We've got the go-ahead for a robotic lawn mower. The customer is a large garden-tool maker who will sell it under their own name, about 20,000 a year. It's for owners with up to 5,000 m² who don't want to lay a boundary wire, and every part of the lawn should be cut every two days. The contract is reopened each year and I don't want one supplier holding us up in those talks, so bought parts should come from more than one source wherever you can.

These gardens have 30 degree banks, bumps, roots and trees. It has to climb the banks wet, follow the ground, and run into a tree at full speed without breaking. I need a cut at least 300 mm wide, with the height set from the app between 25 and 90 mm, and two hours' mowing on a charge. It goes home when it rains, and people must be able to see it at dusk. Owners will hose it down, so IP45. It must pass EN 50636-2-107: a stop that anyone can hit with a hand, and blades that stand still within two seconds of that or of someone lifting the machine.

The customer's dock already exists. It charges an 18 V battery at up to 7 A through two sprung jaws, 112 mm apart and about 160 mm above the ground. Each jaw grips an upright contact 2 mm thick on the nose as the mower drives in. The dock's roof and the carton leave us 820 x 570 x 290 mm. One person has to carry it, so no more than 16 kg.

---

## What the bank, the lawn and the tree ask for

At the 16 kg limit, a 30° bank pulls back with 16 x 9.81 x 0.5 = 78 N. For the area I plan on 0.45 m/s and a 350 mm cut. With a tenth lost to overlap that is 0.45 x 0.35 x 0.9 x 3,600 = 510 m² an hour, so 5,000 m² takes five charges of two hours. With about two hours in the dock after each, that is 20 hours. A tree at full speed means ½ x 14 x 0.45² = 1.4 J at the 14 kg I aim for.

## Three driven wheels, and the small one steers

The usual layout drives two wheels and lets a castor follow. I estimate the centre of mass 115 mm behind the front axle and 110 mm up, with a 400 mm wheelbase. Nose up at 30°, the front pair then carries (0.866 x 285 − 0.5 x 110) / 400 = 0.48 of the weight but must push with 0.5 of it. That needs a friction coefficient above 1, which wet grass won't give. With all three wheels driven, the need falls to tan 30° = 0.58.

So two 222 mm wheels stand in front, and one 100 mm wheel with a hub motor stands in a steered fork behind. If the rear wheel gives nothing, each front wheel needs 39 N x 0.111 m = 4.3 N·m. The 42 mm gearmotors give 6 N·m rated and 15 N·m peak.

The fork turns 90° each way, so the mower can pivot about its front axle without dragging its tail. Turning the tyre on the spot takes about 0.5 N·m. The steering gives 2 N·m, through a 100:1 gearmotor and a 24 to 60 tooth pair. At the 3 N·m peak, the acetal gear's teeth carry 3 / 0.03 = 100 N, and the motor's current is limited there.

## Keeping wheel torque out of the springs

The front wheels are sprung on 68 mm arms, with 6 mm of travel up and 12 mm down. With the gearmotor fixed to its arm, 6 N·m of drive would act about the arm's pivot. The spring offers only about 70 N x 30 mm = 2.1 N·m there, so the arm would run to its stop and change the cutting height.

Instead, each drive housing turns in the arm's eye, and a link 38 mm lower, as long as the arm, holds it upright. Torque then goes into the chassis as a push and a pull, about 15 / 0.038 = 395 N in the link at peak. Arm and housing are aluminium castings that fit both sides.

## Two staggered discs

One disc for a 300 mm cut takes up 300 mm of length. Two discs of 180 mm cover 350 mm in 260 mm. Side by side they would have to stand more than 181 mm apart, which leaves an uncut strip. I set them 170 mm apart across and 80 mm along. The swaths overlap by 10 mm, and with centres 188 mm apart the tips still clear each other by 7 mm.

Each disc carries three swinging blades and is driven directly by its own motor at 2,800 rpm. The motor's two 608 bearings sit in castings that a machined spigot lines up.

## Raising the deck and letting it float

Two stacked 150 mm arms keep the deck level from 20 to 100 mm. An M8 screw works a lever under the lower arm. A nut fixed to the deck would be simpler, but would hold it down on a bump; here the arm only lies on the lever and can rise. For a deck of about 2.2 kg, the nut carries 22 x 150 / 34 = 97 N. That takes roughly 0.1 N·m, against 0.35 N·m rated, and with a lead angle of about 3° the thread holds by itself.

The height limit forces the motors up into wells in the chassis. At the top cut they reach 185 mm, under roofs at 189 mm.

## Trees, hands and lifting

The bumper slides back 12 mm on two guides 280 mm apart. Its two springs take an estimated 0.9 J, and rubber buffers take the rest. At full stroke the wings still clear the tyres by about 8 mm. Magnets on the bumper are read through the chassis wall.

The red paddle on top moves 2.5 mm and opens two switches. Each clears its own latch without the computer: one cuts the motors' power, the other turns off the disc drivers. Only the first also brakes the discs, through a 1.5 ohm resistor. When the machine is lifted, the front wheels drop, or the rear fork falls 6 mm, and Hall sensors stop the blades.

## Dry electronics and two hours of power

The main board, computer and radio sit in a tub and lid of glass-filled polypropylene, closed by 18 screws on a 3 mm silicone cord squeezed to 2.2 mm. The battery has its own bay below, behind a sealed hatch, and the keypad board lies under a silicone hood in the shell. The shell's leads plug in from outside through five sealed M12 sockets. The vision computer's 8 W leaves through a heat sink whose fins pass through the floor.

I budget 75 W on average. Ten 21700 cells give 18 V x 10 Ah = 180 Wh, or 2.4 hours; five would give 1.2. A camera and a satellite receiver replace the wire.

## Processes for 20,000 a year

Covers are moulded in ASA, which stands sunlight, with walls of about 2 to 3 mm and draft in the direction of pull. Loaded plastic parts such as deck arms, links and discs are glass-filled nylon. Castings in A380 get their bearing seats bored after casting, because cast bores taper. Shafts are turned from 303 stainless, pivot pins are headed from 304, and blades are stamped from 420 and hardened.

Bearings, shaft seals, clips and most screws are standard sizes. The camera, computer, radio and hub motor are bought complete.

## Leads that move

The rear motor's lead runs down the kingpin's 11 mm bore, which passes its plug, and then along a groove in the fork under a guard. The cutters' leads leave the floor outside both blade circles, with slack for the whole lift.

## Assembly and service

Front drives, tower, fork and deck are built aside and fitted to the tub. Lift, boards and lid follow, then the shell, nose and skirts. Wheels, battery and blade discs go on last. The battery comes out from below behind four screws, and a 2.5 mm hex key changes a blade.

## Check against the brief

The model doesn't yet have the changes called for below: the guard round both blade circles, sealed lamp boards, a light at the tail, and second makers' units for the camera, computer, radio and hub motor.

- **Size and mass:** size met, 741 x 513 x 259 mm within 820 x 570 x 290; mass not shown, as 14 kg is an aim until the pieces are summed against the 16 kg limit.
- **30° bank:** met for torque, with 4.3 N·m needed at each front wheel and 6 rated; grip on wet grass is to be tested.
- **5,000 m² in two days:** to be tested; about 20 hours on paper, before time lost in turns.
- **Two hours:** to be tested; 2.4 hours at 75 W, but less in long wet grass.
- **Cut:** met, 350 mm wide for the 300 asked and 20 to 100 mm high for 25 to 90, set by the lift motor; the radio module links it to the app.
- **Following the ground:** to be tested. The deck floats up freely at low cuts, but by only 13 mm at the 90 mm cut and 3 mm at 100 mm. The buyer has yet to say whether that is enough; if not, the arms' tunnel, motor wells, lid and shell must rise, with 31 mm left under the height limit.
- **Tree at full speed:** to be tested. The springs alone don't absorb it: the buffers must take 0.5 J and what the drive rotors still hold, and the force on the nose frame is to be worked out.
- **IP45:** missed at the lamp boards; the rest is to be tested. The boards, there for dusk, sit outside the tub and rely on lacquer, which is meant for splashes, not jets; they need potting or a sealed case.
- **EN 50636-2-107:** missed on guarding; the rest is to be tested, including the two seconds. If the first stop switch fails, the discs coast, and for how long must be calculated. The blade circles reach past the deck in front and behind; behind, only the rear skirt guards them, and in front no skirt does. Before release the deck needs a guard round both circles that keeps feet and hands from the blades but lets the grass in; at the top cut the arms' pivots hang 11 mm lower than the deck's underside and only 7 mm above the blades, so a guard at the deck's height would hit them, and the shape of its front there is still to be worked out.
- **Dusk:** missed from behind, as the tail has no lamp and needs one; to be tested from in front, where there is a lamp on each side of the nose.
- **Rain:** two electrodes on the tail send it home; their response is to be tested.
- **Dock:** met for size and current, with 2 mm contacts 112 mm apart, bare from about 152 to 167 mm up for the 160 asked, and a 12 A charging socket for 7 A; the jaws' grip is to be tried.
- **More than one source:** met for bearings, seals and fasteners; missed for the camera, computer, radio and hub motor; still open for the battery pack and the other motors, until second makers are found. Each of the four missed needs a second maker whose unit fits the same mounting and plug, approved before the first supply contract is signed; for the camera and computer that also means adapting and testing the software twice.

design.py (build123d, millimetres) builds the pieces and their assembly, and ends with product, the parts list, where each made piece names the folder of its shop programs. Its other words: bodies: what moves as one, the first standing still; joins: how the copies of a body hold; joints: a tree, each at 0 in the pose drawn; stops: copies that meet at the end of a range; loops: pins that close a linkage; couples: gears, screws, belts and cables; rolls: how it runs on the floor; springs: their two ends; cables: drawn only; order: each copy with the way it comes from, and how far; show: about six seconds of the product at work; along: threaded on before the wire is fixed; bends: pressed aside as the other moves; yearly: how many are made in a year; spec: the ratings, loads, sizes and flows of such a product; drives: what moves each axis. Part 1 of 4:

FILE: design.py
"""Three-wheel-drive robot lawn mower with a floating twin-disc deck. x across, y from the front axle toward the tail, z up from the lawn."""
import math
from functools import cache

from build123d import *


def tan(angle):
    return math.tan(math.radians(angle))


def polar(radius, angle, centre=(0, 0)):
    return (centre[0] + radius * math.cos(math.radians(angle)), centre[1] + radius * math.sin(math.radians(angle)))


def ring(radius, count, first=0, centre=(0, 0)):
    return [polar(radius, first + 360 * k / count, centre) for k in range(count)]


def flipped(points):
    return [(-p[0], *p[1:]) for p in points]


def paired(points):
    """Each place, and its twin on the other side."""
    return [*points, *flipped(points)]


def both(half):
    """A closed outline from its half at +x."""
    return [*half, *flipped([p for p in half if p[0]])[::-1]]


def rect(x0, x1, y0, y1):
    return [(x0, y0), (x1, y0), (x1, y1), (x0, y1)]


# ---------------------------------------------------------------- sizes

# Shell. Each row: a point of the lip crease, then of the crest, from the nose round the wheel arch to the tail.
WALL = 3
FLANK = [((0, -238, 116), (0, -221, 145)), ((45, -234, 114), (44, -216, 144)), ((90, -224, 112), (85, -203, 143)), ((135, -209, 111), (125, -186, 144)),
         ((175, -188, 110), (160, -169, 149)), ((205, -166, 109), (181, -156, 156)), ((221, -148, 112), (191, -145, 165)), ((225, -137, 130), (195, -133, 177)),
         ((223, -121, 166), (196, -114, 198)), ((221, -93, 202), (196, -85, 222)), ((220, -51, 228), (196, -46, 240)), ((219, 0, 238), (194, 0, 247)),
         ((210, 48, 232), (180, 46, 241)), ((194, 93, 211), (153, 92, 229)), ((178, 132, 191), (135, 136, 223)), ((173, 175, 187), (132, 180, 223)),
         ((173, 235, 187), (132, 235, 223)), ((173, 297, 187), (129, 292, 223)), ((165, 352, 186), (121, 345, 222)), ((141, 407, 196), (106, 397, 220)),
         ((104, 447, 208), (84, 433, 222)), ((55, 471, 216), (47, 456, 227)), ((0, 478, 217), (0, 463, 230))]
FLANK_DRAFT = 3
# Top of the shell. Each row: y, height of the middle, then x and z of the spine's edge, the valley, the hood and the fender's crest.
ROOF = [(-245, 132, 64, 127, 74, 125, 135, 113, 196, 104), (-205, 152, 69, 147, 79, 144, 135, 135, 196, 127), (-167, 170, 74, 164, 85, 160, 135, 153, 196, 151),
        (-135, 184, 79, 177, 90, 172, 135, 168, 196, 176), (-107, 196, 83, 187, 95, 181, 135, 180, 196, 204), (-75, 207, 88, 197, 102, 189, 136, 191, 196, 227),
        (-40, 217, 93, 207, 108, 197, 138, 201, 196, 241), (0, 227, 98, 216, 115, 206, 142, 213, 195, 247), (45, 235, 104, 223, 121, 213, 147, 223, 190, 246),
        (90, 240, 108, 229, 127, 218, 150, 227, 190, 240), (135, 243, 111, 232, 137, 221, 160, 224, 195, 230), (200, 244, 112, 232, 145, 217, 168, 219, 200, 222),
        (284, 244, 110, 232, 145, 215, 168, 217, 200, 220), (347, 241, 102, 231, 140, 213, 166, 215, 200, 218), (400, 238, 88, 229, 128, 210, 160, 212, 200, 215),
        (440, 234, 74, 227, 112, 210, 155, 212, 200, 215), (490, 226, 60, 221, 100, 205, 150, 207, 200, 210)]
# Side pods. Each row: a point of the lower crease, then of the upper one.
POD = [((0, 60, 133), (0, 85, 152)), ((150, 60, 133), (140, 85, 152)), ((212, 72, 133), (190, 88, 152)), ((226, 115, 133), (200, 118, 152)), ((226, 170, 133), (200, 170, 152)),
       ((226, 235, 133), (200, 235, 152)), ((224, 300, 133), (198, 298, 152)), ((214, 345, 133), (186, 337, 157)), ((196, 380, 134), (168, 364, 163)),
       ((165, 416, 135), (147, 399, 160)), ((128, 443, 136), (116, 426, 158)), ((80, 460, 137), (73, 444, 158)), ((0, 466, 137), (0, 450, 158))]
LEDGE = [(240, 135), (150, 173)]  # the sloping top of a pod, as x and z
RIM_Z = 107
NOSE_RIM = [(0, 125), (62, 125, 8), (77, 117, 8), (165, 115), (260, 109)]
ARCH_R, ARCH_Z = 135, 95
POD_END = [(118, 164), (119, 150), (122, 133), (123, 60)]
SCOOP = [(-176, 50, 164, 167), (-70, 56, 189, 193), (-26, 56, 190, 194)]  # y, half width, height of the floor's edge and of its middle

# Thread-forming screws: size, length, head, pilot, boss, clearance hole
BIG, SMALL = (4.2, 13, 8, 3.4, 8.4, 4.6), (2.9, 9.5, 5.5, 2.3, 6, 3.2)
COVER_WALL = 2.5
SEAM = 0.4  # between neighbouring covers

# What the shell carries. Plan outlines and places are those at +x; a third number is a corner's radius in an outline, and in a place the height of a boss's end or of a cup's floor.
LAMP = [(73.5, -211.3, 5), (106, -201.5, 200), (149, -181.5, 200), (190, -156.5, 50), (206.5, -125, 1.5), (211.5, -143, 6), (200.5, -157.7, 40), (182.7, -173.4, 60), (125, -202.4, 200), (73.5, -219.6, 5)]
LAMP_RIM = (1.5, 1.3)  # the sunken border round each lens: width and depth
POD_LINE, TAIL_LINE, LINE = 310, 84, (1, 0.4)  # upright lines down each pod and beside the grip: y, x; width and depth
VENT = [(95, -108, 1), (131, -89, 14), (135, -40, 90), (135, 76, 2), (127, 91, 1), (117, 8, 90), (106, -52, 90)]
INLAY = 3.5  # depth of the pockets for lamps and vents
VENT_CUPS = [(118, -68, 178), (126, 22, 200)]
VISOR_CUPS = [(45, -10, 214), (-45, -10, 214), (0, 26, 224)]
CHASSIS_BOSSES = [(160, -101, 171), (162, 80, 205), (126, 352, 196)]
SIDE_BOSSES, TAIL_BOSSES = [(207, 150, 128), (207, 221, 128), (205, 292, 128)], [(183, 372, 128), (138, 414, 128)]
BRACE_X = 194.6  # the ribs of shell and side skirt that bear on each other against a knock end here
LAMP_BOSSES = [(115, -169, 134), (157, -148, 134)]
CONTACT, CONTACT_SIZE, CONTACT_SCREWS = (56, -186, 142), (12, 40), [(15, 6), (-15, 6)]
FIN, FOOT = [(-15, 0.5), (15, 0.5), (15, 24), (7, 20.5, 1), (3, 20.5, 1), (0, 25.5, 1.5), (-8, 25.5, 1.5), (-15, 16.5)], (21, 12)
CAMERA_Y, CAMERA_Z, LENS_PITCH = -76, 218, 60
CAMERA_FEET, CAMERA_HOLE = paired([(35, -56, 199)]), (0, -35)
BEZEL_SCREWS = [(0, 198), (60, 199), (-60, 199)]
DOME_AT, DOME_D, DOME_SEAT, DOME_TOP = (0, 118), 141, 233, 259
DOME_SCREWS, ANTENNA_Z, ANTENNA_HOLE, DOME_DRAINS = ring(54, 3, 90, DOME_AT), 248.5, (0, 134), ring(62, 2, 0, DOME_AT)
PANEL = both([(0, 160), (46, 160), (87, 207, 8), (88, 282), (0, 282)])
PANEL_TOP, PANEL_SCREWS = 247.5, paired([(55.5, 212), (55.5, 266)])
PADDLE = both([(0, 283), (88, 283, 2), (87, 320, 8), (45, 329, 90), (0, 329)])
PADDLE_GUIDES, PADDLE_TRAVEL, PADDLE_SEAT = paired([(62, 305)]), 2.5, 245  # the guides stand midway under the paddle and reach up into it, so that it slides when pressed on an edge
WELL = both([(0, 199), (61, 199, 6), (61, 282, 3), (89, 282, 3), (88, 321, 9), (45, 330, 90), (0, 330)])
WELL_Z, KEY_BOARD_Z, KEY_BOARD_SCREWS, WELL_DRAINS = 226, 230, paired([(36, 216), (36, 294)]), paired([(56, 244), (78, 292)])
HOOD_TOP, HOOD_SKIN, HOOD_FLANGE, HOOD_GAP = 241, 1.2, (3.5, 2), 1.5  # the key mat is a hood over the whole board: its flange, wide and thick, and that squeezed
FRAME_SCREWS, KEY_LEAD = paired([(25, 202.5), (50.5, 232), (50.5, 290), (25, 320.5)]), (276.5, 234.8)  # y and z where the lead leaves the hood
KEYS, KEY_SIZE, DISPLAY, KEYPAD = paired([(10, 255), (30, 255)]), 11, (0, 230), (44, 215, 266)
STOP_SWITCHES, STOP_TIP, STOP_CAP = paired([(22, 303)]), HOOD_TOP + 0.3, 5  # places; underside of the rubber caps; rubber that takes up the overtravel
KEY_HIGH, STOP_HIGH = 5.2, 7.5  # over the board: a key's switch and a stop switch
RAIN_AT, RAIN_D, RAIN_Z, RAIN_PINS = (0, 416), 29, 232, paired([(4, 0)])
GRIP = both([(0, 138), (46, 138, 40), (70, 144, 10), (80, 159, 10), (79, 191, 10), (50, 208, 14), (0, 208)])
GRIP_BAR = both([(0, 173), (69, 174, 6), (69, 189, 6), (48, 202, 8), (0, 202)])
GRIP_POCKET = [both([(0, low), (foot, low, 6), (half, knee, 4), (half, top, 3), (0, top)]) for low, foot, half, knee, top in ((160, 44, 52, 165, 175), (142.5, 54, 72, 155, 176))]  # under the bar: its back and its mouth
GRIP_BACK, GRIP_SCREWS = 454, paired([(32, 169)])

# Skirts. Each row: a point of the foot, of the shoulder, and of the top where it meets the shell.
SKIRT = [((0, 40, 50), (0, 44, 100), (0, 62, 107)), ((170, 40, 50), (168, 44, 100), (160, 62, 107)), ((232, 75, 50), (228, 77, 100), (214, 84, 107)),
         ((238, 122, 50), (233, 122, 102), (226, 122, 107)), ((254, 165, 50), (250, 165, 100), (227, 165, 107)), ((257, 205, 50), (252, 205, 100), (227, 205, 107)),
         ((257, 255, 50), (252, 255, 100), (227, 255, 107)), ((255, 305, 50), (250, 304, 100), (225, 300, 107)), ((241, 355, 50), (237, 353, 100), (215, 345, 107)),
         ((212, 398, 50), (209, 396, 100), (197, 381, 107)), ((174, 436, 50), (172, 434, 100), (164, 419, 107)), ((135, 464, 50), (134, 462, 100), (127, 446, 107)),
         ((91, 485, 50), (90, 483, 100), (87, 465, 107)), ((45, 494, 50), (45, 492, 100), (45, 479, 107)), ((0, 496, 50), (0, 494, 100), (0, 483, 107))]
SKIRT_OPENING = both([(0, 20), (194, 20), (194, 300, 60), (170, 368, 60), (127, 404, 60), (95, 445, 60), (40, 468, 60), (0, 468)])
TOE, TOE_Z = [(205, 100), (245, 100), (256, 130, 10), (253, 200), (205, 200)], 67
SKIRT_SEAM = [(150, 290), (221, 308), (233, 325), (228, 358), (300, 390)]
SKIRT_STRIP = (97, 95, 0.6)  # the band over each comb: x and z of its seams, and its step
SKIRT_FOOT = [(90, 55), (307, 55, 3), (328, 82, 20), (342, 92, 20), (400, 95)]
COMB_TOP, COMB_FOOT, COMB_SUNK, COMB_FINS = 91, 53, 10, 10
TAIL_GUARD = [(0, 45), (50, 45, 8), (84, COMB_TOP, 5), (300, COMB_TOP)]

# Bumper. Each row: a point of the foot, of the face's upper edge, and of the chamfer above it.
BUMPER = [((0, -245, 80), (0, -244, 110), (0, -234, 123)), ((42, -243, 80), (42, -242, 110), (41, -232, 123)), ((81, -235, 80), (81, -234, 111), (79, -225, 122)),
          ((124, -223, 80), (123, -222, 111), (120, -213, 120)), ((165, -208, 80), (164, -207, 110), (160, -198, 119)), ((208, -187, 80), (207, -186, 108), (202, -177, 117)),
          ((233, -169, 80), (232, -168, 105), (225, -161, 114)), ((243, -153, 80), (242, -152, 104), (233, -149, 113)), ((245, -128, 80), (244, -128, 104), (235, -128, 113)),
          ((238, -90, 80), (237, -91, 105), (229, -96, 114)), ((150, -70, 80), (150, -71, 105), (148, -80, 114)), ((0, -70, 80), (0, -71, 105), (0, -80, 114))]
BUMPER_FOOT = [(0, 99), (81, 99, 90), (165, 91, 90), (230, 83, 40), (238, 83, 4), (246, 90), (270, 90)]
BUMPER_BACK = both([(0, -205), (80, -197, 90), (160, -168, 90), (212, -131), (290, -131), (290, -40), (0, -40)])
BUMPER_SEAM, BUMPER_LINE, BUMPER_GAP, BUMPER_TRAVEL = 81, 108, 1.5, 12
CARRIER_Z = 96  # top of the bumper's carrier
CENTRE_SCREWS, WING_SCREWS = paired([(45, -217)]), [(105, -204), (195, -164)]

# Front wheel. Its pieces lie with z along the axle, outward, from the wheel's inner face.
WHEEL_R, WHEEL_X, WHEEL_WIDE = 111, 197, 48
RIM_R, TREAD_R, COVER_R, TYRE_FIT = 97, 101.5, 94.5, 0.98
BEAD, LUG = (99, 39, 43), 14  # a square lug at the end of each key lies in a pocket of the tyre and keeps it on both ways: radius, from, to; length
DARTS, STUD_PAIRS, STUD_TOP = 5, 15, 5.5
CLEATS = {6: (24.5, 41.5, TREAD_R - 0.5), -6: (27.5, 22.5, WHEEL_R - 5)}  # for each row's first angle: middle, span, floor of the notch
DART = [(22.5, 2.9), (55, 8), (79, 4.5)]  # radius and half width of an orange dart
DART_CREST, DART_RECESS = [(23.5, 1.8), (55, 3.2), (77.5, 2.4)], [(19, 5), (57, 17), (87, 8)]
COVER_FACE, COVER_MIDDLE, DART_Z, COVER_STAR = 49, 38, 36.5, (92, 67)
COVER_SCREWS, CAP_D = ring(74, DARTS, 36), 21
CAP_LEDGE, CAP_BORE, CAP_CATCH = 1.3, 19, 8.5  # the cap lies on a ledge, and its two hooks catch behind a tube
SHAFT_D, SHAFT_FLATS, HUB_Z = 12, 9, (-6, 24)

TUB = both([(0, -120), (114, -120, 12), (134, -100, 12), (134, 300, 40), (66, 392, 30), (58, 438, 14), (0, 438)])
SEAL_Z, FLANGE_Z, FLOOR_Z, FLANGE = 160, 157.8, 145, 15  # lid's underside, top of the tub's flange, underside of its floor, width of both flanges
RIM_SCREWS = [(0, -129), (0, 447), *paired([(100, -129), (143, -58), (143, 45), (143, 130), (143, 215), (143, 288), (93, 371), (68, 426)])]
GASKET_CORD = 3  # squeezed by a quarter
BAY, BAY_TOP = rect(-118, 118, -116, -40), 113  # the battery's bay, open from below
BATTERY, BATTERY_PLUG = (184, 67.5, 44), (0, -92)  # 5S2P of 5 Ah 21700 cells: a nest of five, 71 x 64 x 40, lies at each end, with board and socket in the 38 between
PLUG_HOLE = both([(0, -6), (13, -6, 1), (13, 2, 1), (9, 6, 1), (0, 6)])  # two cut corners key the plug to the bay's roof and to the battery
FOAM, FOAM_GAP = 2, 1.3  # the hatch's seal and the battery's pads, free and squeezed
BAY_Z = BAY_TOP - BATTERY[2] - FOAM_GAP
HATCH_SCREWS, HATCH_BOSS, HATCH_RING = paired([(104, -96, 96), (104, -60, 96)]), 11.5, (7, 1.5)  # an O-ring seals each
REAR_BIN, REAR_BIN_Z = both([(0, 334), (54, 334, 10), (52, 434, 10), (0, 434)]), 132
TUNNEL, TUNNEL_HALF = [(44, 151), (60, 151), (188, 205), (228, 205)], 32  # over the deck arms, as y and z
MOTOR_WELLS, WELL_TOP = [rect(20, 122, 112, 197), rect(-122, -20, 192, 277)], 189
LID_TOP = [(-140, 85, 166, 165), (-86, 85, 178, 168), (-24, 85, 178, 168), (40, 90, 208, 194), (100, 100, 217, 200), (460, 100, 217, 200)]  # y, half width and height of the top, height at the side
FLOOR_GROMMETS, GROMMET_HOLE = [(72, 348), (-112, 62)], 18  # a motor's plug passes the hole; the cutters' leads come down outside both blade circles
CUTTER_LEAD, THICK, MEDIUM, THIN, CHARGE_WIRE, RAIN_WIRE = 6, 5, 4, 3, 2.4, 1.3  # sizes of the leads
WALL_GROMMETS, BIN_SOCKETS = paired([(14, -40, 130)]), paired([(14, -116, 130)])  # the wheel motors' leads; lamps and charging
LID_SOCKETS, SOCKET_HOLE, PLUG_ELBOW = [(-134, y, 175) for y in (108, 152, 176)], 12.2, (19, 17, 35)  # camera, antenna, keypad with rain pins; a plug's height, its outlet's length and rise
BREATHER, BREATHER_HOLE = (60, 330), 10
BLISTER, BLISTER_TOP = rect(-13, 13, 340, 406), 226  # in the lid, over the bend of the rear wheel's lead
MAIN_BOARD, MAIN_BOARD_Z, MAIN_SCREWS = (-126, 126, -66, 38), 155, [*paired([(99, -60), (57, -60), (121, 2)]), (0, 8)]
VISION_AT, RADIO_AT, MODULE_SCREWS = (86, 250), (-84, 156), paired([(30, -26), (30, 26)])
SINK, SINK_HOLE, SINK_SCREWS = (42, 45), (31, 33), paired([(38, -41), (38, 41)])  # half sizes of the vision computer's heat sink, and of the opening in the floor for its fins
SINK_Z, FIN_TIP, SPREADER = FLOOR_Z + WALL + FOAM_GAP, 136, 7
SINK_PILOT = 8.4  # depth of the vision computer's screw holes, which stay blind over the floor's opening
NOSE = both([(0, -197), (68, -190, 12), (84, -150, 12), (84, -118.3, 3), (0, -118.3)])
OUTRIGGERS, OUTRIGGER_Z = both([(0, -174), (84, -174), (149, -168, 7), (149, -152, 7), (121, -118.3, 4), (0, -118.3)]), 82  # they carry the bumper's guides
NOSE_Z, NOSE_SCREWS, BUMPER_GUIDES = 74, paired([(68, -128, 143)]), paired([(140, -160)])
GUIDE_SLOT = 11  # its width lets the nylon carrier swell between the guides, and its round ends centre the bumper
BUMPER_SPRINGS, BUMPER_SPRING = paired([(30, -172, 85.5)]), (13, 1.5, 34)  # front end; outside, wire, fitted length
BUFFER, BUFFER_SQUEEZE = (20, 8, 7), 3  # rubber takes the end of the stroke, before the corners of the battery's bay
BUFFERS = paired([(102, NOSE[3][1] - COVER_WALL - BUFFER[1] - BUMPER_TRAVEL + BUFFER_SQUEEZE, 85.5)])  # the foot of each one's glued face
BUMPER_MAGNETS = paired([(92, -136, 129)])
MAGNET, RING_MAGNET, KINGPIN_MAGNET = (12, 6), (3.2, 12, 4), (17.1, 23, 3)
CARRIER = both([(0, -227), (48, -227, 60), (110, -213, 60), (205, -171, 6), (198, -151, 6), (150, -150, 10), (115, -137, 3), (102, -137, 1), (100, -127.8, 6), (84, -127.8, 6), (83, -149, 3), (57, -149, 3), (44, -138, 3),
                (0, -138)])

# Front drives. Their pieces lie with z along the axle, outward from the gearbox's face, and x toward the arm's pivot.
# Each turns in the eye of its swing arm, and a link under the arm holds it upright: its torque goes along that parallelogram into the tub, and leaves the spring alone.
DRIVE_X, SWING, SWING_RANGE = 153, 68, (-10, 5)
DRIVE_SCREWS, DRIVE_FLANGE, GEARBOX, DRIVE_MOTOR, DRIVE_RATIO = ring(30, 4, 45), 26, (42, 62), (42, 48), 100
PIVOT_BOSS, PIVOT_PIN, SWING_CHEEKS = (-20, 28), 8, (131.5, 182.5)
SWING_GRIP = SWING_CHEEKS[1] - SWING_CHEEKS[0] + 7.8
BARREL, BARREL_END, EYE_BUSH, EYE_Z, ARM_WEB = 35, 37, (39, 47, 2), (9, 33), (25.5, 28)  # the drive's journal; its bush: outside, flange, wall; the arm's eye and web, from and to
TORQUE_ARM, LEVER_THICK, LINK_HALF, FACE_RING = 38, 8, (25.4, 8.5), (36, 2)  # the link's depth under the arm; half widths of its hub and its fork; the O-ring under the gearbox
LINK_GRIP, DROP_SHELF = 2 * LINK_HALF[1] + 0.4, 20.5  # the drop magnet stands so high over the axle, under its sensor on the main board
PADDLE_SPRING = (15, 0.8, PADDLE_SEAT - WELL_Z)
SPRING_AT, SWING_SPRING = (169, -38), (17, 2.2, 40.7)  # place; outside, wire, fitted length
E_CLIPS = {6: (5, 11, 0.7), 8: (7, 14, 0.9)}  # DIN 6799 for a pin's diameter: groove, outside, thickness
B6001, B608, B625 = (12, 28, 8), (8, 22, 7), (5, 16, 5)
WHEEL_BEARINGS, WHEEL_SEAL, FACE_STOCK = (2, 19), (12, 22, 7), 1.2  # the gearbox's face is cast with stock

# Cutting deck. Its pieces lie with z from the plane of the blades.
CUT_HEIGHT, CUT_RANGE = 45, (20, 100)
ARM_PIVOT, ARM_LENGTH, ARM_PITCH, ARM_HALF, DECK_PIN = (58, 118), 150, 20, (32, 20), 6
DISCS, DISC_R, BLADE_PIVOTS = [(85, 160), (-85, 240)], 73, ring(64, 3)
BLADE, BLADE_HOLE, BLADE_BEVEL = (35, 18, 0.7), 9, 20  # length, width, thickness; its pivot from the inner end; the edge's angle
DECK, DECK_Z = (185, 120, 300), 18  # half width, front, back; underside
HOUSING_Z, HOUSING_EARS, STATOR = 31, ring(38, 3, 90), (57, 30, 43, 68)  # stator: outside, bore, from, to
STATOR_PRESS, RING_PRESS = 0.1, (0.01, 0.08)  # interference of a stator, and of a bearing in metal and in plastic
CUTTER_BEARINGS, HUB_SCREWS = (26, 74), ring(15, 3, 60)
WAVE_GAP, SLIDING = 0.6, 0.02  # the upper bearing slides in its seat under a wave washer, and the hub on its shaft
SPINDLE_END, SPINDLE_FLATS, HUB_POCKET = 9.5, 7, 15
HOUSING_RING, RING_GAP, SPIGOT = (58, 1.5), 1.2, (56.87, 3)  # the base's spigot centres the housing by the bore that holds the stator
LEAD_WAYS, LEAD_Z, LEAD_CLIPS, CLIP_Z, CLIP_TAB = (150, 270), 25.4, [(35, 262), (-108, 138)], 32, 8.5  # where each motor's lead leaves it, and where it is clipped
RAIL_SCREWS = [(170, 150), (170, 270)]
LIFT_AT, LIFT_PITCH, LIFT_COLLAR = (-58, 92), 1.25, 124.8  # M8 lead screw; its collar stops the nut just past the highest cut
LIFT_EARS = [(LIFT_AT[0], LIFT_AT[1] + d, FLOOR_Z) for d in (-22, 22)]
LIFT_BEARING, LIFT_SET_Z, LIFT_HORN, LIFT_RING = 84, 137, (-18, 0, 20), (25, 2)
LIFT_PIN, LIFT_DROP, LEVER_X = 8, 13, (-52, -43.3, -37)  # the nut's pin and its depth under the pivot; hub's end and both faces of the lever
DECK_GRIPS = (ARM_HALF[0] + 5 - LEVER_X[0], 2 * ARM_HALF[0] + 9.4, 2 * ARM_HALF[1] + 9.4)  # of the lever's, the front and the rear pin
LIFT_MOTOR_SCREWS = [(LIFT_AT[0] + d, LIFT_AT[1]) for d in (-8.5, 8.5)]

# Rear wheel and steering
KINGPIN, REAR_R, HUB_MOTOR = (0, 400), 50, (76, 42)
FORK_Z, FORK_GAP, TOWER_Z = (112, 128), (28.6, 33.4), (137, 181, 185)
KINGPIN_D, KINGPIN_BORE, KINGPIN_BUSH, KINGPIN_SEAL = 17, 11, (19, 12, 25), (20, 35, 7)  # a bush: outside, length, flange
TAIL_DROP, KINGPIN_TOP = 6, 206.5  # when the tail is lifted, the kingpin falls through its bushes and its gear
KINGPIN_SHOULDER = TOWER_Z[0] + KINGPIN_SEAL[2] + 1 + TAIL_DROP
KINGPIN_SEATS = (KINGPIN_SHOULDER + 1, TOWER_Z[2] - 1)  # where the bushes' flanges lie
STEER_TEETH, GEAR_Z, STEER_STOP, STEER_MAGNET = (60, 24), (188, 196), 104, (21, 0)  # module 1
GEAR_KEEPERS, CIRCLIP_Z, PINION_HUB = [(*p, GEAR_Z[1] + 0.3) for p in ring(35.2, 2, 135)], GEAR_Z[1] + TAIL_DROP, 10.4
FORK_LEAD, GUARD_SCREWS = (27.6, 107.5, 12.2), [(16, -9.3), (16, 9.3)]  # the hub motor's lead: x in the leg's groove, z under the crown, and its bend
AXLE_END = FORK_GAP[1] + 14.5
STEER_AT = (0, KINGPIN[1] - sum(STEER_TEETH) / 2)
TOWER_SCREWS, STEER_MOTOR_SCREWS = paired([(36, 374), (36, 420)]), paired([(11, STEER_AT[1])])
HALL_SCREWS, HALL_REACH = paired([(11, 0)]), 18  # the sensor stands on a tongue, so far before the screws
HALL_BOARDS = [(92, -92, 124, 0), (-92, -92, 124, 0), (-94, 92, 152.5, 90), (39, 400, 203.2, -90), (-33.5, 400, 203.2, 90)]  # bumper, bumper, deck's home, steering, tail drop: place and turn

# Circuit boards. Sockets of the main board: x of each along its front and its back edge.
BOARD, BOARD_HOLE = 1.6, 3.2
FRONT_SOCKETS = {"right bumper": -70, "right wheel": -39, "charger": -19.5, "battery": 0, "lamps": 19.5, "left wheel": 39, "left bumper": 70}
BACK_SOCKETS = {"deck home": -120, "keypad": -100, "right cutter": -74, "left cutter": -50, "radio": -34, "lift": -18, "tail drop": -2, "steering": 13, "steering middle": 28, "rear wheel": 48, "vision": 72}
DROP_SENSORS, KEY_SOCKET = paired([(28, 0)]), -18
KEY_BOARD, LAMP_BOARD = (-42, 42, 211, 312), (-45, 45, -9, 9)
HALL_BOARD = both([(0, -HALL_REACH - 2.4), (4, -HALL_REACH - 2.4), (4, -5), (15, -5), (15, 6), (0, 6)])
LAMP_SPAN, LAMP_SOCKETS = math.dist(LAMP_BOSSES[0], LAMP_BOSSES[1]), (-8, 8)
MODULE = (-36, 36, -32, 32)
LIFT_NUT_Z, STEER_MOTOR, LIFT_MOTOR = ARM_PIVOT[1] - LIFT_DROP, (32, 44), (25, 52)


# ---------------------------------------------------------------- features that many pieces share
CUT, KEEP = Mode.SUBTRACT, Mode.INTERSECT
SIDES = (1, -1)


def bar(a, b, width):
    """The outline of a rib from a to b."""
    a, b = Vector(*a), Vector(*b)
    n = (b - a).normalized().cross(Vector(0, 0, width / 2))
    return [(p.X, p.Y) for p in (a + n, b + n, b - n, a - n)]


def outline(points, z=0, r=0, inset=0):
    """A closed wire at height z through corners (x, y) or (x, y, radius), moved inward by inset."""
    if sum(a[0] * b[1] - b[0] * a[1] for a, b in zip(points, [*points[1:], points[0]])) < 0:
        points = points[::-1]
    corners = []
    for before, p, after in zip([points[-1], *points], points, [*points[1:], points[0]]):
        at = Vector(p[0], p[1], z)
        u, v = at - Vector(*before[:2], z), Vector(*after[:2], z) - at
        room = 0.48 * min(u.length, v.length)
        u, v = u.normalized(), v.normalized()
        turn = math.atan2(u.cross(v).Z, u.dot(v))
        inward = Vector(0, 0, 1).cross(u + v).normalized()
        at += inward * (inset / math.cos(turn / 2))
        radius, half = (p[2] if len(p) > 2 else r), abs(math.tan(turn / 2))
        if radius and half > 1e-3:
            radius = max(min(radius, room / half) - inset * math.copysign(1, turn), 0.3)
            corners.append((at - u * radius * half, at + inward * math.copysign(radius / math.cos(turn / 2) - radius, turn), at + v * radius * half))
        else:
            corners.append((at,))
    edges = []
    for corner, following in zip(corners, corners[1:] + corners[:1]):
        edges += [Edge.make_three_point_arc(*corner)] if len(corner) > 1 else []
        edges.append(Edge.make_line(corner[-1], following[0]))
    return Wire(edges)


def stepped(points, levels, r=0):
    """A solid through one outline at several (height, inset)."""
    return Solid.make_loft([outline(points, z, r, inset) for z, inset in levels], ruled=True)


def drafted(points, z0, z1, r=0, draft=1, inset=0):
    """An outline at z0, drawn to z1 and narrowing on the way by the draft."""
    if not draft:
        return Solid.extrude(Face(outline(points, z0, r, inset)), (0, 0, z1 - z0))
    return stepped(points, [(z0, inset), (z1, inset + abs(z1 - z0) * tan(draft))], r)


def turned(profile):
    """A solid of revolution about z from corners (radius, z) or (radius, z, corner radius)."""
    return Solid.revolve(Plane.XZ * Face(outline(profile)), 360, Axis.Z)


def post(d, z0, z1, draft=0.5):
    """A round of diameter d at z0 that narrows toward z1 by the draft."""
    return turned([(0, z0), (d / 2, z0), (d / 2 - abs(z1 - z0) * tan(draft), z1), (0, z1)])


def rod(d, a, b):
    a, b = Vector(*a), Vector(*b)
    return Solid.make_cylinder(d / 2, (b - a).length, Plane(a, z_dir=b - a))


def across(points, x0, x1, r=0, draft=0):
    """An outline of (y, z) drawn along x."""
    return Plane.YZ * drafted(points, x0, x1, r, draft)


def along(points, y0, y1, r=0, draft=0):
    """An outline of (x, z) drawn along y."""
    return Plane.XZ * drafted(points, -y0, -y1, r, draft)


def at(places, shape):
    return [Pos(*p) * shape for p in places]


def one(shape):
    """The largest solid of a trimmed body."""
    return max(shape.solids(), key=lambda s: s.volume)


def feature(build):
    """Lets a function that builds a solid stand in a BuildPart like Box or Cylinder."""
    class Feature(BasePartObject):
        def __init__(self, *sizes, mode=Mode.ADD, **words):
            super().__init__(build(*sizes, **words), mode=mode)
    return Feature


Drafted, Stepped, Turned, Post, Rod, Across, Along = map(feature, (drafted, stepped, turned, post, rod, across, along))


def faired(rows, count):
    """count rows at even steps of the first column, on curves through the given rows that never overshoot them."""
    steps = [b[0] - a[0] for a, b in zip(rows, rows[1:])]
    rates = [[(v - u) / h for u, v in zip(a, b)] for a, b, h in zip(rows, rows[1:], steps)]
    slopes = [rates[0], *([2 * p * q / (p + q) if p * q > 0 else 0 for p, q in zip(a, b)] for a, b in zip(rates, rates[1:])), rates[-1]]
    out = []
    for i in range(count):
        s, k = i * sum(steps) / (count - 1), 0
        while k < len(steps) - 1 and s > steps[k]:
            s, k = s - steps[k], k + 1
        t, h = s / steps[k], steps[k]
        out.append([(1 + 2 * t) * (1 - t) ** 2 * a + t * (1 - t) ** 2 * h * p + t * t * (3 - 2 * t) * b + t * t * (t - 1) * h * q for a, b, p, q in zip(rows[k], rows[k + 1], slopes[k], slopes[k + 1])])
    return out


def mitre(a, b, depth):
    """The move of a crease between two faces with the normals a and b when both sink by depth."""
    return (a + b) * (-depth / (1 + a.dot(b)))


def crease(points, runs):
    """A curve that leaves the middle plane square and comes back to it square."""
    ways = [Vector((points[b].X - points[a].X) / (runs[b] - runs[a]), 0, 0) for a, b in ((0, 1), (-2, -1))]
    return Edge.make_spline(points, ways, parameters=runs, scale=False)


def creases(rows, depth=0):
    """Crease lines that run round the +x half of a body. Each row has a point of each crease, from the lowest up.
    Gives finer rows, sunk by depth, and the run along the creases at each."""
    rows, runs = [[Vector(*p) for p in row] for row in rows], [0]
    for a, b in zip(rows, rows[1:]):
        runs.append(runs[-1] + sum((p - q).length for p, q in zip(a, b)) / len(a))
    runs = [s / runs[-1] for s in runs]
    lines = [crease(list(line), runs).geom_adaptor() for line in zip(*rows)]
    fine = [a + (b - a) * k / 2 for a, b in zip(runs, runs[1:]) for k in range(2)] + [1]
    out = []
    for s in fine:
        points, row = [Vector(line.Value(s)) for line in lines], []
        for k, line in enumerate(lines):
            normals = [Vector(line.DN(s, 1)).cross(points[i + 1] - points[i]).normalized() for i in (k - 1, k) if 0 <= i < len(points) - 1]
            row.append(points[k] + mitre(normals[0], normals[-1], depth))
        out.append(row)
    return out, fine


def banded(rows, runs):
    """A solid ruled between closed crease lines, whose halves at +x are given. The first and the last crease are level."""
    back = [1 - s for s in runs[::-1]]
    return Solid.make_loft([Wire([crease(list(line), runs), crease([Vector(-p.X, p.Y, p.Z) for p in line[::-1]], back)]) for line in zip(*rows)], ruled=True)


def level(point, z, way=(0, 0, 1)):
    """Where the line through a point meets the height z."""
    way = Vector(way)
    return point + way * ((z - point.Z) / way.Z)


# ---------------------------------------------------------------- the skin: bodies that shell and covers are cut from


@cache
def flank(depth=0):
    """The band round the shell: the upright lip, and the slope from the lip crease to the crest."""
    rows = []
    for k, (lip, crest) in enumerate(FLANK):
        before, after = Vector(*FLANK[max(k - 1, 0)][0]), Vector(*FLANK[min(k + 1, len(FLANK) - 1)][0])
        out = Vector(after.Y - before.Y, before.X - after.X).normalized() if lip[0] else Vector(0, math.copysign(1, lip[1]))
        rows.append((tuple(level(Vector(*lip), 90, Vector(0, 0, 1) - out * tan(FLANK_DRAFT))), lip, crest))
    rows, runs = creases(rows, depth)
    over = [crest + (crest - lip).normalized() * (13 if crest.Y < 300 else 24) for _, lip, crest in rows]
    return banded([(level(foot, 80 - depth, lip - foot), lip, top, level(top, 280)) for (foot, lip, _), top in zip(rows, over)], runs)


@cache
def roof(depth=0):
    """All that lies under the shell's top: crowned spine, its chamfers, and the hollow hood that rises to each fender."""
    rows = [[Vector(0, y, top), Vector(x1, y, z1), Vector(x2, y, z2), Vector(x3, y, z3), Vector(x4, y, z4), Vector(x4 + 45, y, z4 + 38 * (z4 - z3) / (x4 - x3))]
            for y, top, x1, z1, x2, z2, x3, z3, x4, z4 in faired(ROOF, 30)]
    sections = []
    for j, row in enumerate(rows):
        runs = [b - a for a, b in zip(rows[max(j - 1, 0)], rows[min(j + 1, len(rows) - 1)])]
        chords = [b - a for a, b in zip(row, row[1:])]
        ways = [(Vector(1, 0, 0),) * 2, (Vector(chords[0].X, 0, 2 * chords[0].Z), chords[1]), chords[1:3], chords[2:4], chords[3:5], (chords[4],) * 2]
        sunk = []
        for p, run, pair in zip(row, runs, ways):
            a, b = (way.cross(run).normalized() for way in pair)
            move = mitre(a, b, depth)
            sunk.append(p + move - run * (move.Y / run.Y))
        right, left = sunk, [Vector(-p.X, p.Y, p.Z) for p in sunk]
        base = [left[5], Vector(left[5].X, left[5].Y, 20), Vector(right[5].X, right[5].Y, 20), right[5]]
        sections.append(Wire([Edge.make_spline(right[:1:-1], parameters=[0, 1, 2.2, 3]), Edge.make_line(right[2], right[1]), Edge.make_bezier(right[1], right[0] * 2 - (right[1] + left[1]) / 2, left[1]),
                              Edge.make_line(left[1], left[2]), Edge.make_spline(left[2:], parameters=[0, 0.8, 2, 3]), *(Edge.make_line(a, b) for a, b in zip(base, base[1:]))]))
    return Solid.make_loft(sections)


@cache
def pods(depth=0):
    """The stepped pod on each side, which dies into the tail."""
    rows = [((low[0] + 0.04 * (low[0] - high[0]), low[1] + 0.04 * (low[1] - high[1]), 100), low, high) for low, high in POD]
    rows, runs = creases(rows, depth)
    body = banded([(level(foot, 82 - depth, low - foot), low, level(high, 174, high - low)) for foot, low, high in rows], runs)
    return body & along(both([(LEDGE[0][0], 40), *((x, z - 1.09 * depth) for x, z in LEDGE)]), 105 - depth, 500)


def scoop(depth=0):
    """The hollow in the hood that the camera looks along."""
    sections = []
    for y, half, edge, middle in SCOOP:
        y, half, edge, middle = y + (depth if y == SCOOP[-1][0] else 0), half + 0.4 * depth, edge - 1.03 * depth, middle - 1.03 * depth
        lean = 3 if y > SCOOP[1][0] else 0
        corners = [(half, y, edge), (half + 16, y + lean * 16 / 60, edge + 16), (half + 19, y + lean, edge + 60)]
        corners += flipped(corners)[::-1]
        sections.append(Wire([*(Edge.make_line(a, b) for a, b in zip(corners, corners[1:])), Edge.make_three_point_arc(corners[-1], (0, y + lean * (middle - edge) / 60, middle), corners[0])]))
    return Solid.make_loft(sections, ruled=True)


@cache
def skin(depth=0):
    """The shell's outer body, or what lies depth under it."""
    return one((flank(depth) & roof(depth)).fuse(pods(depth)).cut(scoop(depth)))


@cache
def under_rim(lift=0):
    """All that lies under the shell's rim and inside its wheel arches."""
    nose = along(both([(260, 0), *((x, z + lift, *r) for x, z, *r in NOSE_RIM[:0:-1])]), -330, -60)
    tail = drafted(rect(-330, 330, -100, 580), 0, RIM_Z + lift, draft=0)
    arch = rod(2 * (ARCH_R + lift), (150, 0, ARCH_Z), (340, 0, ARCH_Z)) & across([(-160, 60), (-160, 260), (POD_END[0][0] - 2, 260), *((y + lift, z) for y, z in POD_END)], 140, 350)
    arch &= drafted([(208, -150), (340, -150), (340, 150), (184, 150), (188, 0)], 0, 300, draft=0)
    return nose.fuse(tail, arch, arch.mirror(Plane.YZ))


def ceiling(x, y):
    """Height of the shell's inside over a place."""
    return max(p.Z for p, _ in skin(WALL).find_intersection_points(Axis((x, y, 0), (0, 0, 1))))


def prism(points, inset=0, r=0, z=170):
    """An upright cutter through the whole body that opens upward by its draft; its outline holds at height z."""
    return stepped(points, [(95, inset + (z - 95) * tan(1)), (275, inset - (275 - z) * tan(1))], r)


def twins(shape):
    return [shape, shape.mirror(Plane.YZ)]


def cup(d, floor, depth):
    """A round well, open upward, as seen from depth under its surface."""
    return post(d + 2 * depth, floor - depth, 275, -1.5)


def grip_window(inset=0):
    return Plane.XZ * stepped(GRIP, [(-435, inset + 1.4), (-560, inset - 3)])


@cache
def shell_body(depth=0):
    """The skin with its pockets, wells and pedestals."""
    hollows = [*twins(prism(LAMP, -depth, z=135) - flank(INLAY + depth)), *twins(prism(VENT, -depth, z=200) - roof(INLAY + depth)),
               Pos(*DOME_AT) * cup(DOME_D + 1.5, DOME_SEAT, depth), Pos(*RAIN_AT) * cup(RAIN_D + 0.6, RAIN_Z, depth), drafted(WELL, WELL_Z - depth, 275, draft=-1.5, inset=-depth)]
    body = skin(depth).cut(*hollows).cut(*(Pos(x, y) * cup(7, z, depth) for x, y, z in paired(VENT_CUPS) + VISOR_CUPS))
    pedestals = [Pos(*DOME_AT) * post(62 - 2 * depth, ANTENNA_Z - depth, 220, -8), *(Pos(x, y) * post(14 - 2 * depth, z - depth, 180, -2) for x, y, z in CAMERA_FEET)]
    return one(body.fuse(*pedestals))


def contact_screws():
    return [(x + dx, y + dy, z) for x, y, z in paired([CONTACT]) for dx, dy in CONTACT_SCREWS]


def contact_outline():
    return rect(-CONTACT_SIZE[0] / 2, CONTACT_SIZE[0] / 2, -CONTACT_SIZE[1] / 2, CONTACT_SIZE[1] / 2)


def pilot(screw, z0, z1):
    """The cored hole of a boss, with its lead-in at z0."""
    d, way = screw[3], math.copysign(1, z1 - z0)
    return turned([(0, z0 - way * 0.5), (d / 2 + 0.9, z0 - way * 0.5), (d / 2 + 0.05, z0 + way * 0.4), (d / 2 + 0.05 - abs(z1 - z0) * tan(0.5), z1), (0, z1)])


def well_slot():
    """Where the keypad's lead leaves the well."""
    y, z = KEY_LEAD
    return drafted(rect(-68, -57, y - 3.6, y + 3.6), WELL_Z - WALL - 1, z + 2.4, draft=2)


def make_shell():
    bosses = [(BIG, p) for p in paired(CHASSIS_BOSSES + SIDE_BOSSES + TAIL_BOSSES)] + [(SMALL, p) for p in paired(LAMP_BOSSES) + contact_screws()]
    room = shell_body(WALL).cut(*(Pos(x, y) * post(screw[4], z, ceiling(x, y) + 10, -0.5) for screw, (x, y, z) in bosses))
    room = room.cut(*(rib for x, y, z in SIDE_BOSSES for rib in twins(drafted(rect(BRACE_X, x, y - 0.9, y + 0.9), z, 160, draft=-0.5))))
    with BuildPart() as shell:
        add(shell_body())
        add(under_rim(), mode=CUT)
        add(room, mode=CUT)
        add(at(KEY_BOARD_SCREWS, post(SMALL[4] + 1, KEY_BOARD_Z, WELL_Z - 6, 0)))
        add(at(PADDLE_GUIDES, post(12.6, WELL_Z - 1, PADDLE_SEAT - PADDLE_TRAVEL - 0.5, 1)))  # sleeves that guide the stop paddle
        holes = [Pos(x, y) * pilot(screw, z, ceiling(x, y) - 0.5) for screw, (x, y, z) in bosses]
        holes += at(KEY_BOARD_SCREWS, pilot(SMALL, KEY_BOARD_Z, WELL_Z - 4.6)) + at([(*p, WELL_Z) for p in WELL_DRAINS], post(6, 0.5, -WALL - 0.5, 1))
        floors = paired(VENT_CUPS) + VISOR_CUPS + CAMERA_FEET + [(*p, DOME_SEAT) for p in DOME_SCREWS + DOME_DRAINS] + [(*p, WELL_Z) for p in PANEL_SCREWS + FRAME_SCREWS]
        holes += at(floors, post(SMALL[5], -WALL - 0.5, 0.5, 0))
        holes += at([(*p, WELL_Z) for p in PADDLE_GUIDES], post(8.4, -WALL - 0.5, PADDLE_SEAT - WELL_Z, -0.5))
        holes += at([(*CAMERA_HOLE, 194), (*ANTENNA_HOLE, ANTENNA_Z)], post(9, -5, 1, -1)) + [well_slot()]  # cable ways
        holes += [Pos(*RAIN_AT, RAIN_Z) * post(18, -WALL - 0.5, 0.5, 0), grip_window()]
        holes += at(paired([CONTACT[:2]]), drafted(contact_outline(), 175, 140, 4, -0.5, -0.1))
        holes += twins(prism(LAMP, 2.3, z=135) - flank(INLAY + WALL + 1))
        add(holes, mode=CUT)
        wide, deep = LINE
        lines = [rect(205, 240, POD_LINE - wide / 2, POD_LINE + wide / 2), rect(TAIL_LINE - wide / 2, TAIL_LINE + wide / 2, 447, 480)]
        lines = [drafted(line, RIM_Z - 1, top, draft=-0.1).cut(pods(deep), flank(deep)) for line, top in zip(lines, (140, 222))]
        add([cut for half in (*lines, prism(LAMP, -LAMP_RIM[0], z=135) - flank(LAMP_RIM[1])) for cut in twins(half)], mode=CUT)
    return shell.part


def make_lamp_lens(side=1):
    with BuildPart() as lens:
        add(prism(LAMP, SEAM, z=135))
        add(flank(0.8), mode=KEEP)
        add(flank(INLAY - 0.15), mode=CUT)
        if side < 0:
            mirror(about=Plane.YZ, mode=Mode.REPLACE)
    return lens.part

def make_vent(side=1):
    sunk = [(92, -103, 1), (126, -84, 10), (130, -40, 90), (130, 56, 0.6), (116, 72, 0.6), (104, 8, 90)]  # its rim runs along the front, the outer edge and the rear end only
    with BuildPart() as vent:
        add(prism(VENT, SEAM, z=200))
        add(roof(0.2), mode=KEEP)
        add(roof(INLAY - 0.2).cut(*(Pos(x, y) * post(SMALL[4], z, 240, -0.5) for x, y, z in VENT_CUPS)), mode=CUT)
        add(prism(sunk, z=200) - roof(1.4), mode=CUT)
        add([Pos(x, y) * pilot(SMALL, z, z + 7.1) for x, y, z in VENT_CUPS], mode=CUT)
        if side < 0:
            mirror(about=Plane.YZ, mode=Mode.REPLACE)
    return vent.part


@cache
def visor_body(depth=0):
    """The camera's hood: a crowned top that widens toward the dome, over two leaning cheeks."""
    sections = []
    for y, half, edge, middle in ((-110 - depth, 50, 237.5, 239), (80 + depth, 90, 229, 240.5)):
        half, edge = half - 0.75 * depth, edge - 1.05 * depth
        corners = [(half, y, edge), (half + 0.36 * (edge - 180 + depth), y, 180 - depth)]
        corners += flipped(corners)[::-1]
        sections.append(Wire([*(Edge.make_line(a, b) for a, b in zip(corners, corners[1:])), Edge.make_three_point_arc(corners[-1], (0, y, middle - depth), corners[0])]))
    back = drafted(both([(0, -130), (110, -130), (110, 12), (46, 75), (0, 75)]), 170, 250, draft=2, inset=depth - 2)
    return (Solid.make_loft(sections, ruled=True) & back) - Pos(*DOME_AT) * post(DOME_D + 1 + 2 * depth, 170, 250, -0.6)


def visor_mouth(lift=0):
    return across([(-104 + lift, 241), (-70 + lift, 195.6), (-70 + lift, 170), (-150, 170), (-150, 241)], -120, 120)


def make_visor():
    with BuildPart() as visor:
        add(visor_body())
        add(visor_body(COVER_WALL), mode=CUT)
        add([visor_mouth(), roof(-0.3)], mode=CUT)
        add([Pos(x, y) * post(SMALL[4], z, 238 - 0.055 * abs(x), -0.5) for x, y, z in VISOR_CUPS])
        add([Pos(x, y) * pilot(SMALL, z, 235) for x, y, z in VISOR_CUPS], mode=CUT)
    return visor.part


def window_outline(grow=0):
    return [(x, y, 15.3 + grow) for x, y in rect(-56 - grow, 56 + grow, -16 - grow, 16 + grow)]


def make_bezel():
    """Lies flat, z toward the nose, origin on the camera's axis."""
    face = both([(0, -24), (30, -25), (56, -28, 4), (66, -18, 2), (64, -12), (55, 11.5, 5), (50, 15.2, 4), (38, 16.8), (20, 17.9), (0, 18.2)])
    with BuildPart() as bezel:
        Drafted(face, -2.5, 0, draft=2)
        Drafted(window_outline(-0.2), -0.1, 0.8, draft=2)  # a bead round the window
        with Locations((0, BEZEL_SCREWS[0][1] - CAMERA_Z)):  # and round the middle screw
            Drafted([(-3.9, 5), (-3.9, -3.9, 3.9), (3.9, -3.9, 3.9), (3.9, 5)], -0.1, 0.8, draft=2)
            Post(5.9, 0, 1, -2, mode=CUT)
        Drafted(window_outline(-1.4), -3, 3, draft=0, mode=CUT)
        Drafted(window_outline(-0.65), -3, -1.4, draft=0, mode=CUT)
        with Locations(*((x, z - CAMERA_Z) for x, z in BEZEL_SCREWS)):
            Post(3.3, -3, 1, 0, mode=CUT)
    return bezel.part


def make_dome():
    r, rim, top = DOME_D / 2, 247 - DOME_SEAT, DOME_TOP - DOME_SEAT
    with BuildPart() as dome:
        with BuildSketch(Plane.XZ):
            with BuildLine():
                Polyline((r - 2, rim + 1.2), (r - 0.6, rim - 0.4), (r, 0), (r - COVER_WALL, 0), (r - 3.2, rim - 1.3))
                TangentArc((0, top - COVER_WALL), (r - 3.2, rim - 1.3), tangent=(1, 0))
                TangentArc((0, top), (r - 2, rim + 1.2), tangent=(1, 0))
                Line((0, top - COVER_WALL), (0, top))
            make_face()
            with Locations((56, 19.3)):
                Polygon((-0.5, -1), (0.5, -1.2), (0.9, 1), (-0.9, 1), align=None, mode=CUT)
        revolve()
        with Locations(*((x - DOME_AT[0], y - DOME_AT[1]) for x, y in DOME_SCREWS)):
            Post(SMALL[4], 0, 17.7, -0.5)
            add(pilot(SMALL, 0, 15.5), mode=CUT)
    return dome.part


@cache
def panel_body(depth=0):
    crown = along(both([(100, 215), (100, 238 - depth), (46, PANEL_TOP - depth), (0, PANEL_TOP - depth)]), 140, 300)
    brow = across([(150, 210), (150, 241.5 - depth), (208, PANEL_TOP + 0.3 - depth), (208, 260), (310, 260), (310, 210)], -110, 110)
    sides = drafted([(x, y + (y == PANEL[3][1]) * 30, *r) for x, y, *r in PANEL], 233, 250, draft=38, inset=1.27 * depth - 2.5)
    return (crown & brow & sides & drafted(rect(-120, 120, 130, PANEL[3][1] - depth), 225, 255)) - Pos(*DOME_AT) * post(DOME_D + 1 + 2 * depth, 200, 260, -1)


def keypad_outline(grow=0):
    half, y0, y1 = KEYPAD
    return [(x, y, 6 + grow) for x, y in rect(-half - grow, half + grow, y0 - grow, y1 + grow)]


def key_outline(grow=0):
    half = KEY_SIZE / 2 + grow
    return [(x, y, 2.5 + grow) for x, y in rect(-half, half, -half, half)]


def make_keypad_panel():
    with BuildPart() as panel:
        add(panel_body())
        add([panel_body(COVER_WALL), roof(-0.2)], mode=CUT)
        Drafted(keypad_outline(0.2), PANEL_TOP - 1.2, PANEL_TOP + 1, draft=-2, mode=CUT)
        with Locations(*KEYS):
            Drafted(key_outline(0.3), 240, 250, draft=0, mode=CUT)
        with Locations(DISPLAY):
            Drafted(rect(-30, 30, -10, 10), 240, 250, 2, 0, mode=CUT)
        with Locations(*PANEL_SCREWS):
            Post(SMALL[4], WELL_Z, PANEL_TOP - 2.6, -0.5)
            add(pilot(SMALL, WELL_Z, PANEL_TOP - 4), mode=CUT)
    return panel.part


def make_keypad_lens():
    """Smoked plate over the display, with a hole for each key."""
    screen = both([(0, -11), (28, -11), (36, -4), (36, 8), (32, 12), (22, 12), (19, 9), (0, 9)])
    with BuildPart() as lens:
        Drafted(keypad_outline(), 0, 1.5, draft=2)
        with Locations(*KEYS):
            Drafted(key_outline(0.3), -1, 2, draft=0, mode=CUT)
        with Locations(DISPLAY):
            Drafted(screen, 1.1, 2, 2, -5, mode=CUT)
    return lens.part


def hood_outline(grow=0):
    return [(x, y, 4 + grow) for x, y in rect(*(v + s * (2 + grow) for v, s in zip(KEY_BOARD, (-1, 1, -1, 1))))]


def make_key_mat():
    """A clear hood that shuts board, display and stop switches in against the well's floor. Each key and each stop switch has a pip; the lead is a tenth tight in its hole."""
    board, web, foot = KEY_BOARD_Z + BOARD, PANEL_TOP - COVER_WALL, WELL_Z - (HOOD_FLANGE[1] - HOOD_GAP) / 2
    keys, y = rect(-41, 41, KEYS[0][1] - 10, KEYS[0][1] + 10), KEY_LEAD[0]
    with BuildPart() as mat:
        Drafted(hood_outline(HOOD_FLANGE[0]), foot, foot + HOOD_FLANGE[1], draft=2)
        Drafted(hood_outline(), WELL_Z, HOOD_TOP, draft=0.6)
        Drafted(keys, HOOD_TOP - 1, web, 3)
        Drafted(hood_outline(-1.5), foot - 1, HOOD_TOP - HOOD_SKIN, draft=0.6, mode=CUT)
        Drafted(keys, HOOD_TOP - 2, web - HOOD_SKIN, 3, inset=1.6, mode=CUT)
        Drafted(rect(KEY_BOARD[0] - 1.2, KEY_BOARD[0] + 2.5, y - 4.5, y + 4.5), HOOD_TOP - 1, board + 0.1)
        with Locations(*KEYS):
            Drafted(key_outline(), web - 0.1, web + 3.1, draft=2)
            Post(4, web - 0.5, board + KEY_HIGH, 2)
        with Locations(*STOP_SWITCHES):
            Post(5, HOOD_TOP - 0.5, board + STOP_HIGH, 2)
        add(hood_pin(), mode=CUT)
    return mat.part


def hood_pin():
    return rod(THICK, (KEY_BOARD[0] + 2.6, *KEY_LEAD), (KEY_BOARD[0] - 40, *KEY_LEAD))


def make_keypad_frame():
    """Squeezes the hood's flange by a quarter."""
    with BuildPart() as frame:
        Drafted(hood_outline(HOOD_FLANGE[0] + 2), WELL_Z, WELL_Z + 4.5)
        with Locations(*FRAME_SCREWS):
            Post(SMALL[4], WELL_Z, WELL_Z + 9, 1)
        Drafted(hood_outline(0.3), WELL_Z + 1, WELL_Z + 10, draft=-1, mode=CUT)
        Drafted(hood_outline(HOOD_FLANGE[0] + 0.3), WELL_Z - 1, WELL_Z + HOOD_GAP, mode=CUT)
        with Locations(*FRAME_SCREWS):
            add(pilot(SMALL, WELL_Z, WELL_Z + 7.6), mode=CUT)
    return frame.part


@cache
def paddle_body(depth=0):
    crown = along(both([(100, 215), (100, 241 - depth), (58 - depth / 3, 250.5 - depth), (50 - depth / 3, 254.5 - depth), (0, 255.5 - depth)]) , 270, 345)
    lean = [(WELL_Z + PADDLE_TRAVEL - depth, depth), (239 - depth / 3, depth + 0.3), (258, depth + 7.5)]
    return crown & stepped(PADDLE, lean)


def paddle_notch():
    """Where the keypad's hood and its frame pass under the paddle."""
    return drafted(rect(-46, 46, 278, 292), WELL_Z, HOOD_TOP + PADDLE_TRAVEL + 0.3).fuse(drafted(rect(-55, 55, 278, 292), WELL_Z, WELL_Z + 9 + PADDLE_TRAVEL + 0.3))


def make_stop_paddle():
    with BuildPart() as paddle:
        add(paddle_body())
        add(paddle_body(COVER_WALL), mode=CUT)
        add(paddle_notch(), mode=CUT)
        for rib in (rect(-9, 9, -0.8, 0.8), rect(-0.8, 0.8, -9, 9)):  # a cross for each spring to bear on
            add([seat & paddle_body(1) for seat in at(PADDLE_GUIDES, drafted(rib, PADDLE_SEAT, 256, draft=-0.5))])
        with Locations(*PADDLE_GUIDES):
            Post(7.8, WELL_Z - WALL, 248, -0.5)
            add(pilot(SMALL, WELL_Z - WALL, 246), mode=CUT)
        with Locations(*STOP_SWITCHES):
            Drafted(rect(-4, 4, -0.8, 0.8), STOP_TIP + STOP_CAP + 3, 253.5, draft=-0.5)
            Drafted(rect(-0.8, 0.8, -4, 4), STOP_TIP + STOP_CAP + 3, 253.5, draft=-0.5)
            Post(3, STOP_TIP + STOP_CAP, 253.5, -0.5)
    return paddle.part


def make_rain_sensor():
    r = RAIN_D / 2
    with BuildPart() as body:
        Turned([(0, 5.4), (8, 5.4), (9.5, 6.6), (r - 1, 6.6), (r - 0.2, 5.8), (r, 0), (r - 2, 0), (r - 2.2, 4), (9.3, 4), (8.95, 0), (8.9, -4.4), (8.5, -5), (7.2, -5), (7, 2.4), (0, 2.4)])
        with Locations(*RAIN_PINS):
            Post(2.6, 2, 6, 0, mode=CUT)
    return body.part


def make_rain_pin():
    with BuildPart() as pin:
        Turned([(0, -9), (1, -9), (1.25, -8.6), (1.25, 0), (2.1, 0), (2.1, 1.4, 0.5), (0, 1.4)])
    return pin.part


def make_insulator():
    """Origin under the middle of the window; its top follows the hood."""
    slope = across([(-26, 4.4), (26, 28.4), (26, -9), (-26, -9)], -30, 30)
    with BuildPart() as insulator:
        Drafted(contact_outline(), 0, 30, 4, 0.5)
        add(slope, mode=KEEP)
        Drafted([(-8, -21), (8, -21), (8, -3), (20, 0), (20, 12), (8, 15), (8, 22), (-8, 22), (-8, 15), (-20, 12), (-20, 0), (-8, -3)], -2.5, 0.01, 3, 2)
        add(drafted(contact_outline(), -3, 30, 4, 0.5, 2) & Pos(0, 0, -3) * slope, mode=CUT)
        Drafted(rect(-1.15, 1.15, -15.3, 15.3), 0, 30, draft=0, mode=CUT)
        with Locations(*CONTACT_SCREWS):
            Post(SMALL[5], -3, 1, 0, mode=CUT)
    return insulator.part


def make_charging_blade():
    """2 mm brass: an upright fin, and a foot that lies under the insulator's screw."""
    with BuildPart() as blade:
        Across(FIN, -1, 1)
        with BuildSketch(Plane.XZ.offset(-FOOT[1])):
            with BuildLine():
                Polyline((3, -2.5), (FOOT[0], -2.5), (FOOT[0], -4.5), (3, -4.5))
                Polyline((-1, -0.5), (-1, 1), (1, 1), (1, -0.5))
                for r in (2, 4):
                    CenterArc((3, -0.5), r, 180, 90)
            make_face()
        extrude(amount=FOOT[1])
        with Locations(CONTACT_SCREWS[0]):
            Post(SMALL[5], -5, -2, 0, mode=CUT)
    return blade.part


def grip_body(depth=0):
    """The recess in the tail: a shallow dish, the bar that stands in it, and under that the pocket for the fingers."""
    pocket = Plane.XZ * Solid.make_loft([outline(points, -y, inset=-depth) for points, y in zip(GRIP_POCKET, (GRIP_BACK + COVER_WALL - depth, 484))], ruled=True)
    handle = (Plane.XZ * stepped(GRIP_BAR, [(-450, depth - 1), (-485, depth + 2)])) & flank(0.5 + depth)
    return (grip_window(COVER_WALL + 0.3 - depth) - flank(6 + depth) - handle).fuse(pocket)


def make_grip():
    with BuildPart() as grip:
        add(grip_body(COVER_WALL))
        add(grip_window(-2.5) - flank(-0.15))
        add(flank(-1.8), mode=KEEP)
        add(grip_body(), mode=CUT)
        for x, z in GRIP_SCREWS:
            Rod(BIG[5], (x, GRIP_BACK - 1, z), (x, GRIP_BACK + 4, z), mode=CUT)
    return grip.part


@cache
def skirt_body(depth=0):
    """An upturned tray that side and rear skirts are cut from."""
    rows, runs = creases(SKIRT, depth)
    top = RIM_Z - depth
    return banded([(level(foot, 35 - depth, shoulder - foot), shoulder, level(inner, top, inner - shoulder)) for foot, shoulder, inner in rows], runs)


def towers(places, z0, depth=0):
    """Hollow posts that carry a screw up to the boss above them; with a depth, their hollows."""
    return [Pos(x, y) * post(14.6 - 2 * depth, z - depth, z0 - 2 * depth, -1) for x, y, z in places]


def screw_holes(places, screw=BIG):
    return at(places, post(screw[5], -WALL - 1, 0.5, 0))


def behind_seam(gap):
    return drafted(both([(0, SKIRT_SEAM[0][1]), *SKIRT_SEAM, (SKIRT_SEAM[-1][0], 560), (0, 560)]), 10, 150, draft=0, inset=gap)


def side_skirt_body(depth=0):
    return skirt_body(depth).fuse(drafted(TOE, 35 - depth, TOE_Z - depth, draft=3, inset=depth - 1), *towers(SIDE_BOSSES, RIM_Z - 1, depth))


def under_side_skirt(lift=0):
    return across([(90, 0), *((y, z + lift, *r) for y, z, *r in SKIRT_FOOT), (400, 0)], 100, 330)


def make_side_skirt(side=1):
    with BuildPart() as skirt:
        add(side_skirt_body())
        Across([(111, 20), (112, 64), (121, 82, 15), (123, 140), (420, 140), (420, 20)], 150, 300, mode=KEEP)
        add([drafted(rect(BRACE_X, x - 6, y - 1.1, y + 1.1), z, RIM_Z - 1, draft=-0.5) for x, y, z in SIDE_BOSSES])
        add(side_skirt_body(COVER_WALL), mode=CUT)
        add([under_side_skirt(), behind_seam(-SEAM / 2), drafted(SKIRT_OPENING, 20, 150, draft=0), *screw_holes(SIDE_BOSSES)], mode=CUT)
        if side < 0:
            mirror(about=Plane.YZ, mode=Mode.REPLACE)
    return skirt.part


def rear_skirt_body(depth=0):
    return skirt_body(depth).fuse(*towers(paired(TAIL_BOSSES), RIM_Z - 1, depth))


def under_rear_skirt(lift=0):
    return along(both([(0, 0), (300, 0), *((x, z + lift, *r) for x, z, *r in TAIL_GUARD[:0:-1]), (0, TAIL_GUARD[0][1] + lift)]), 280, 560)
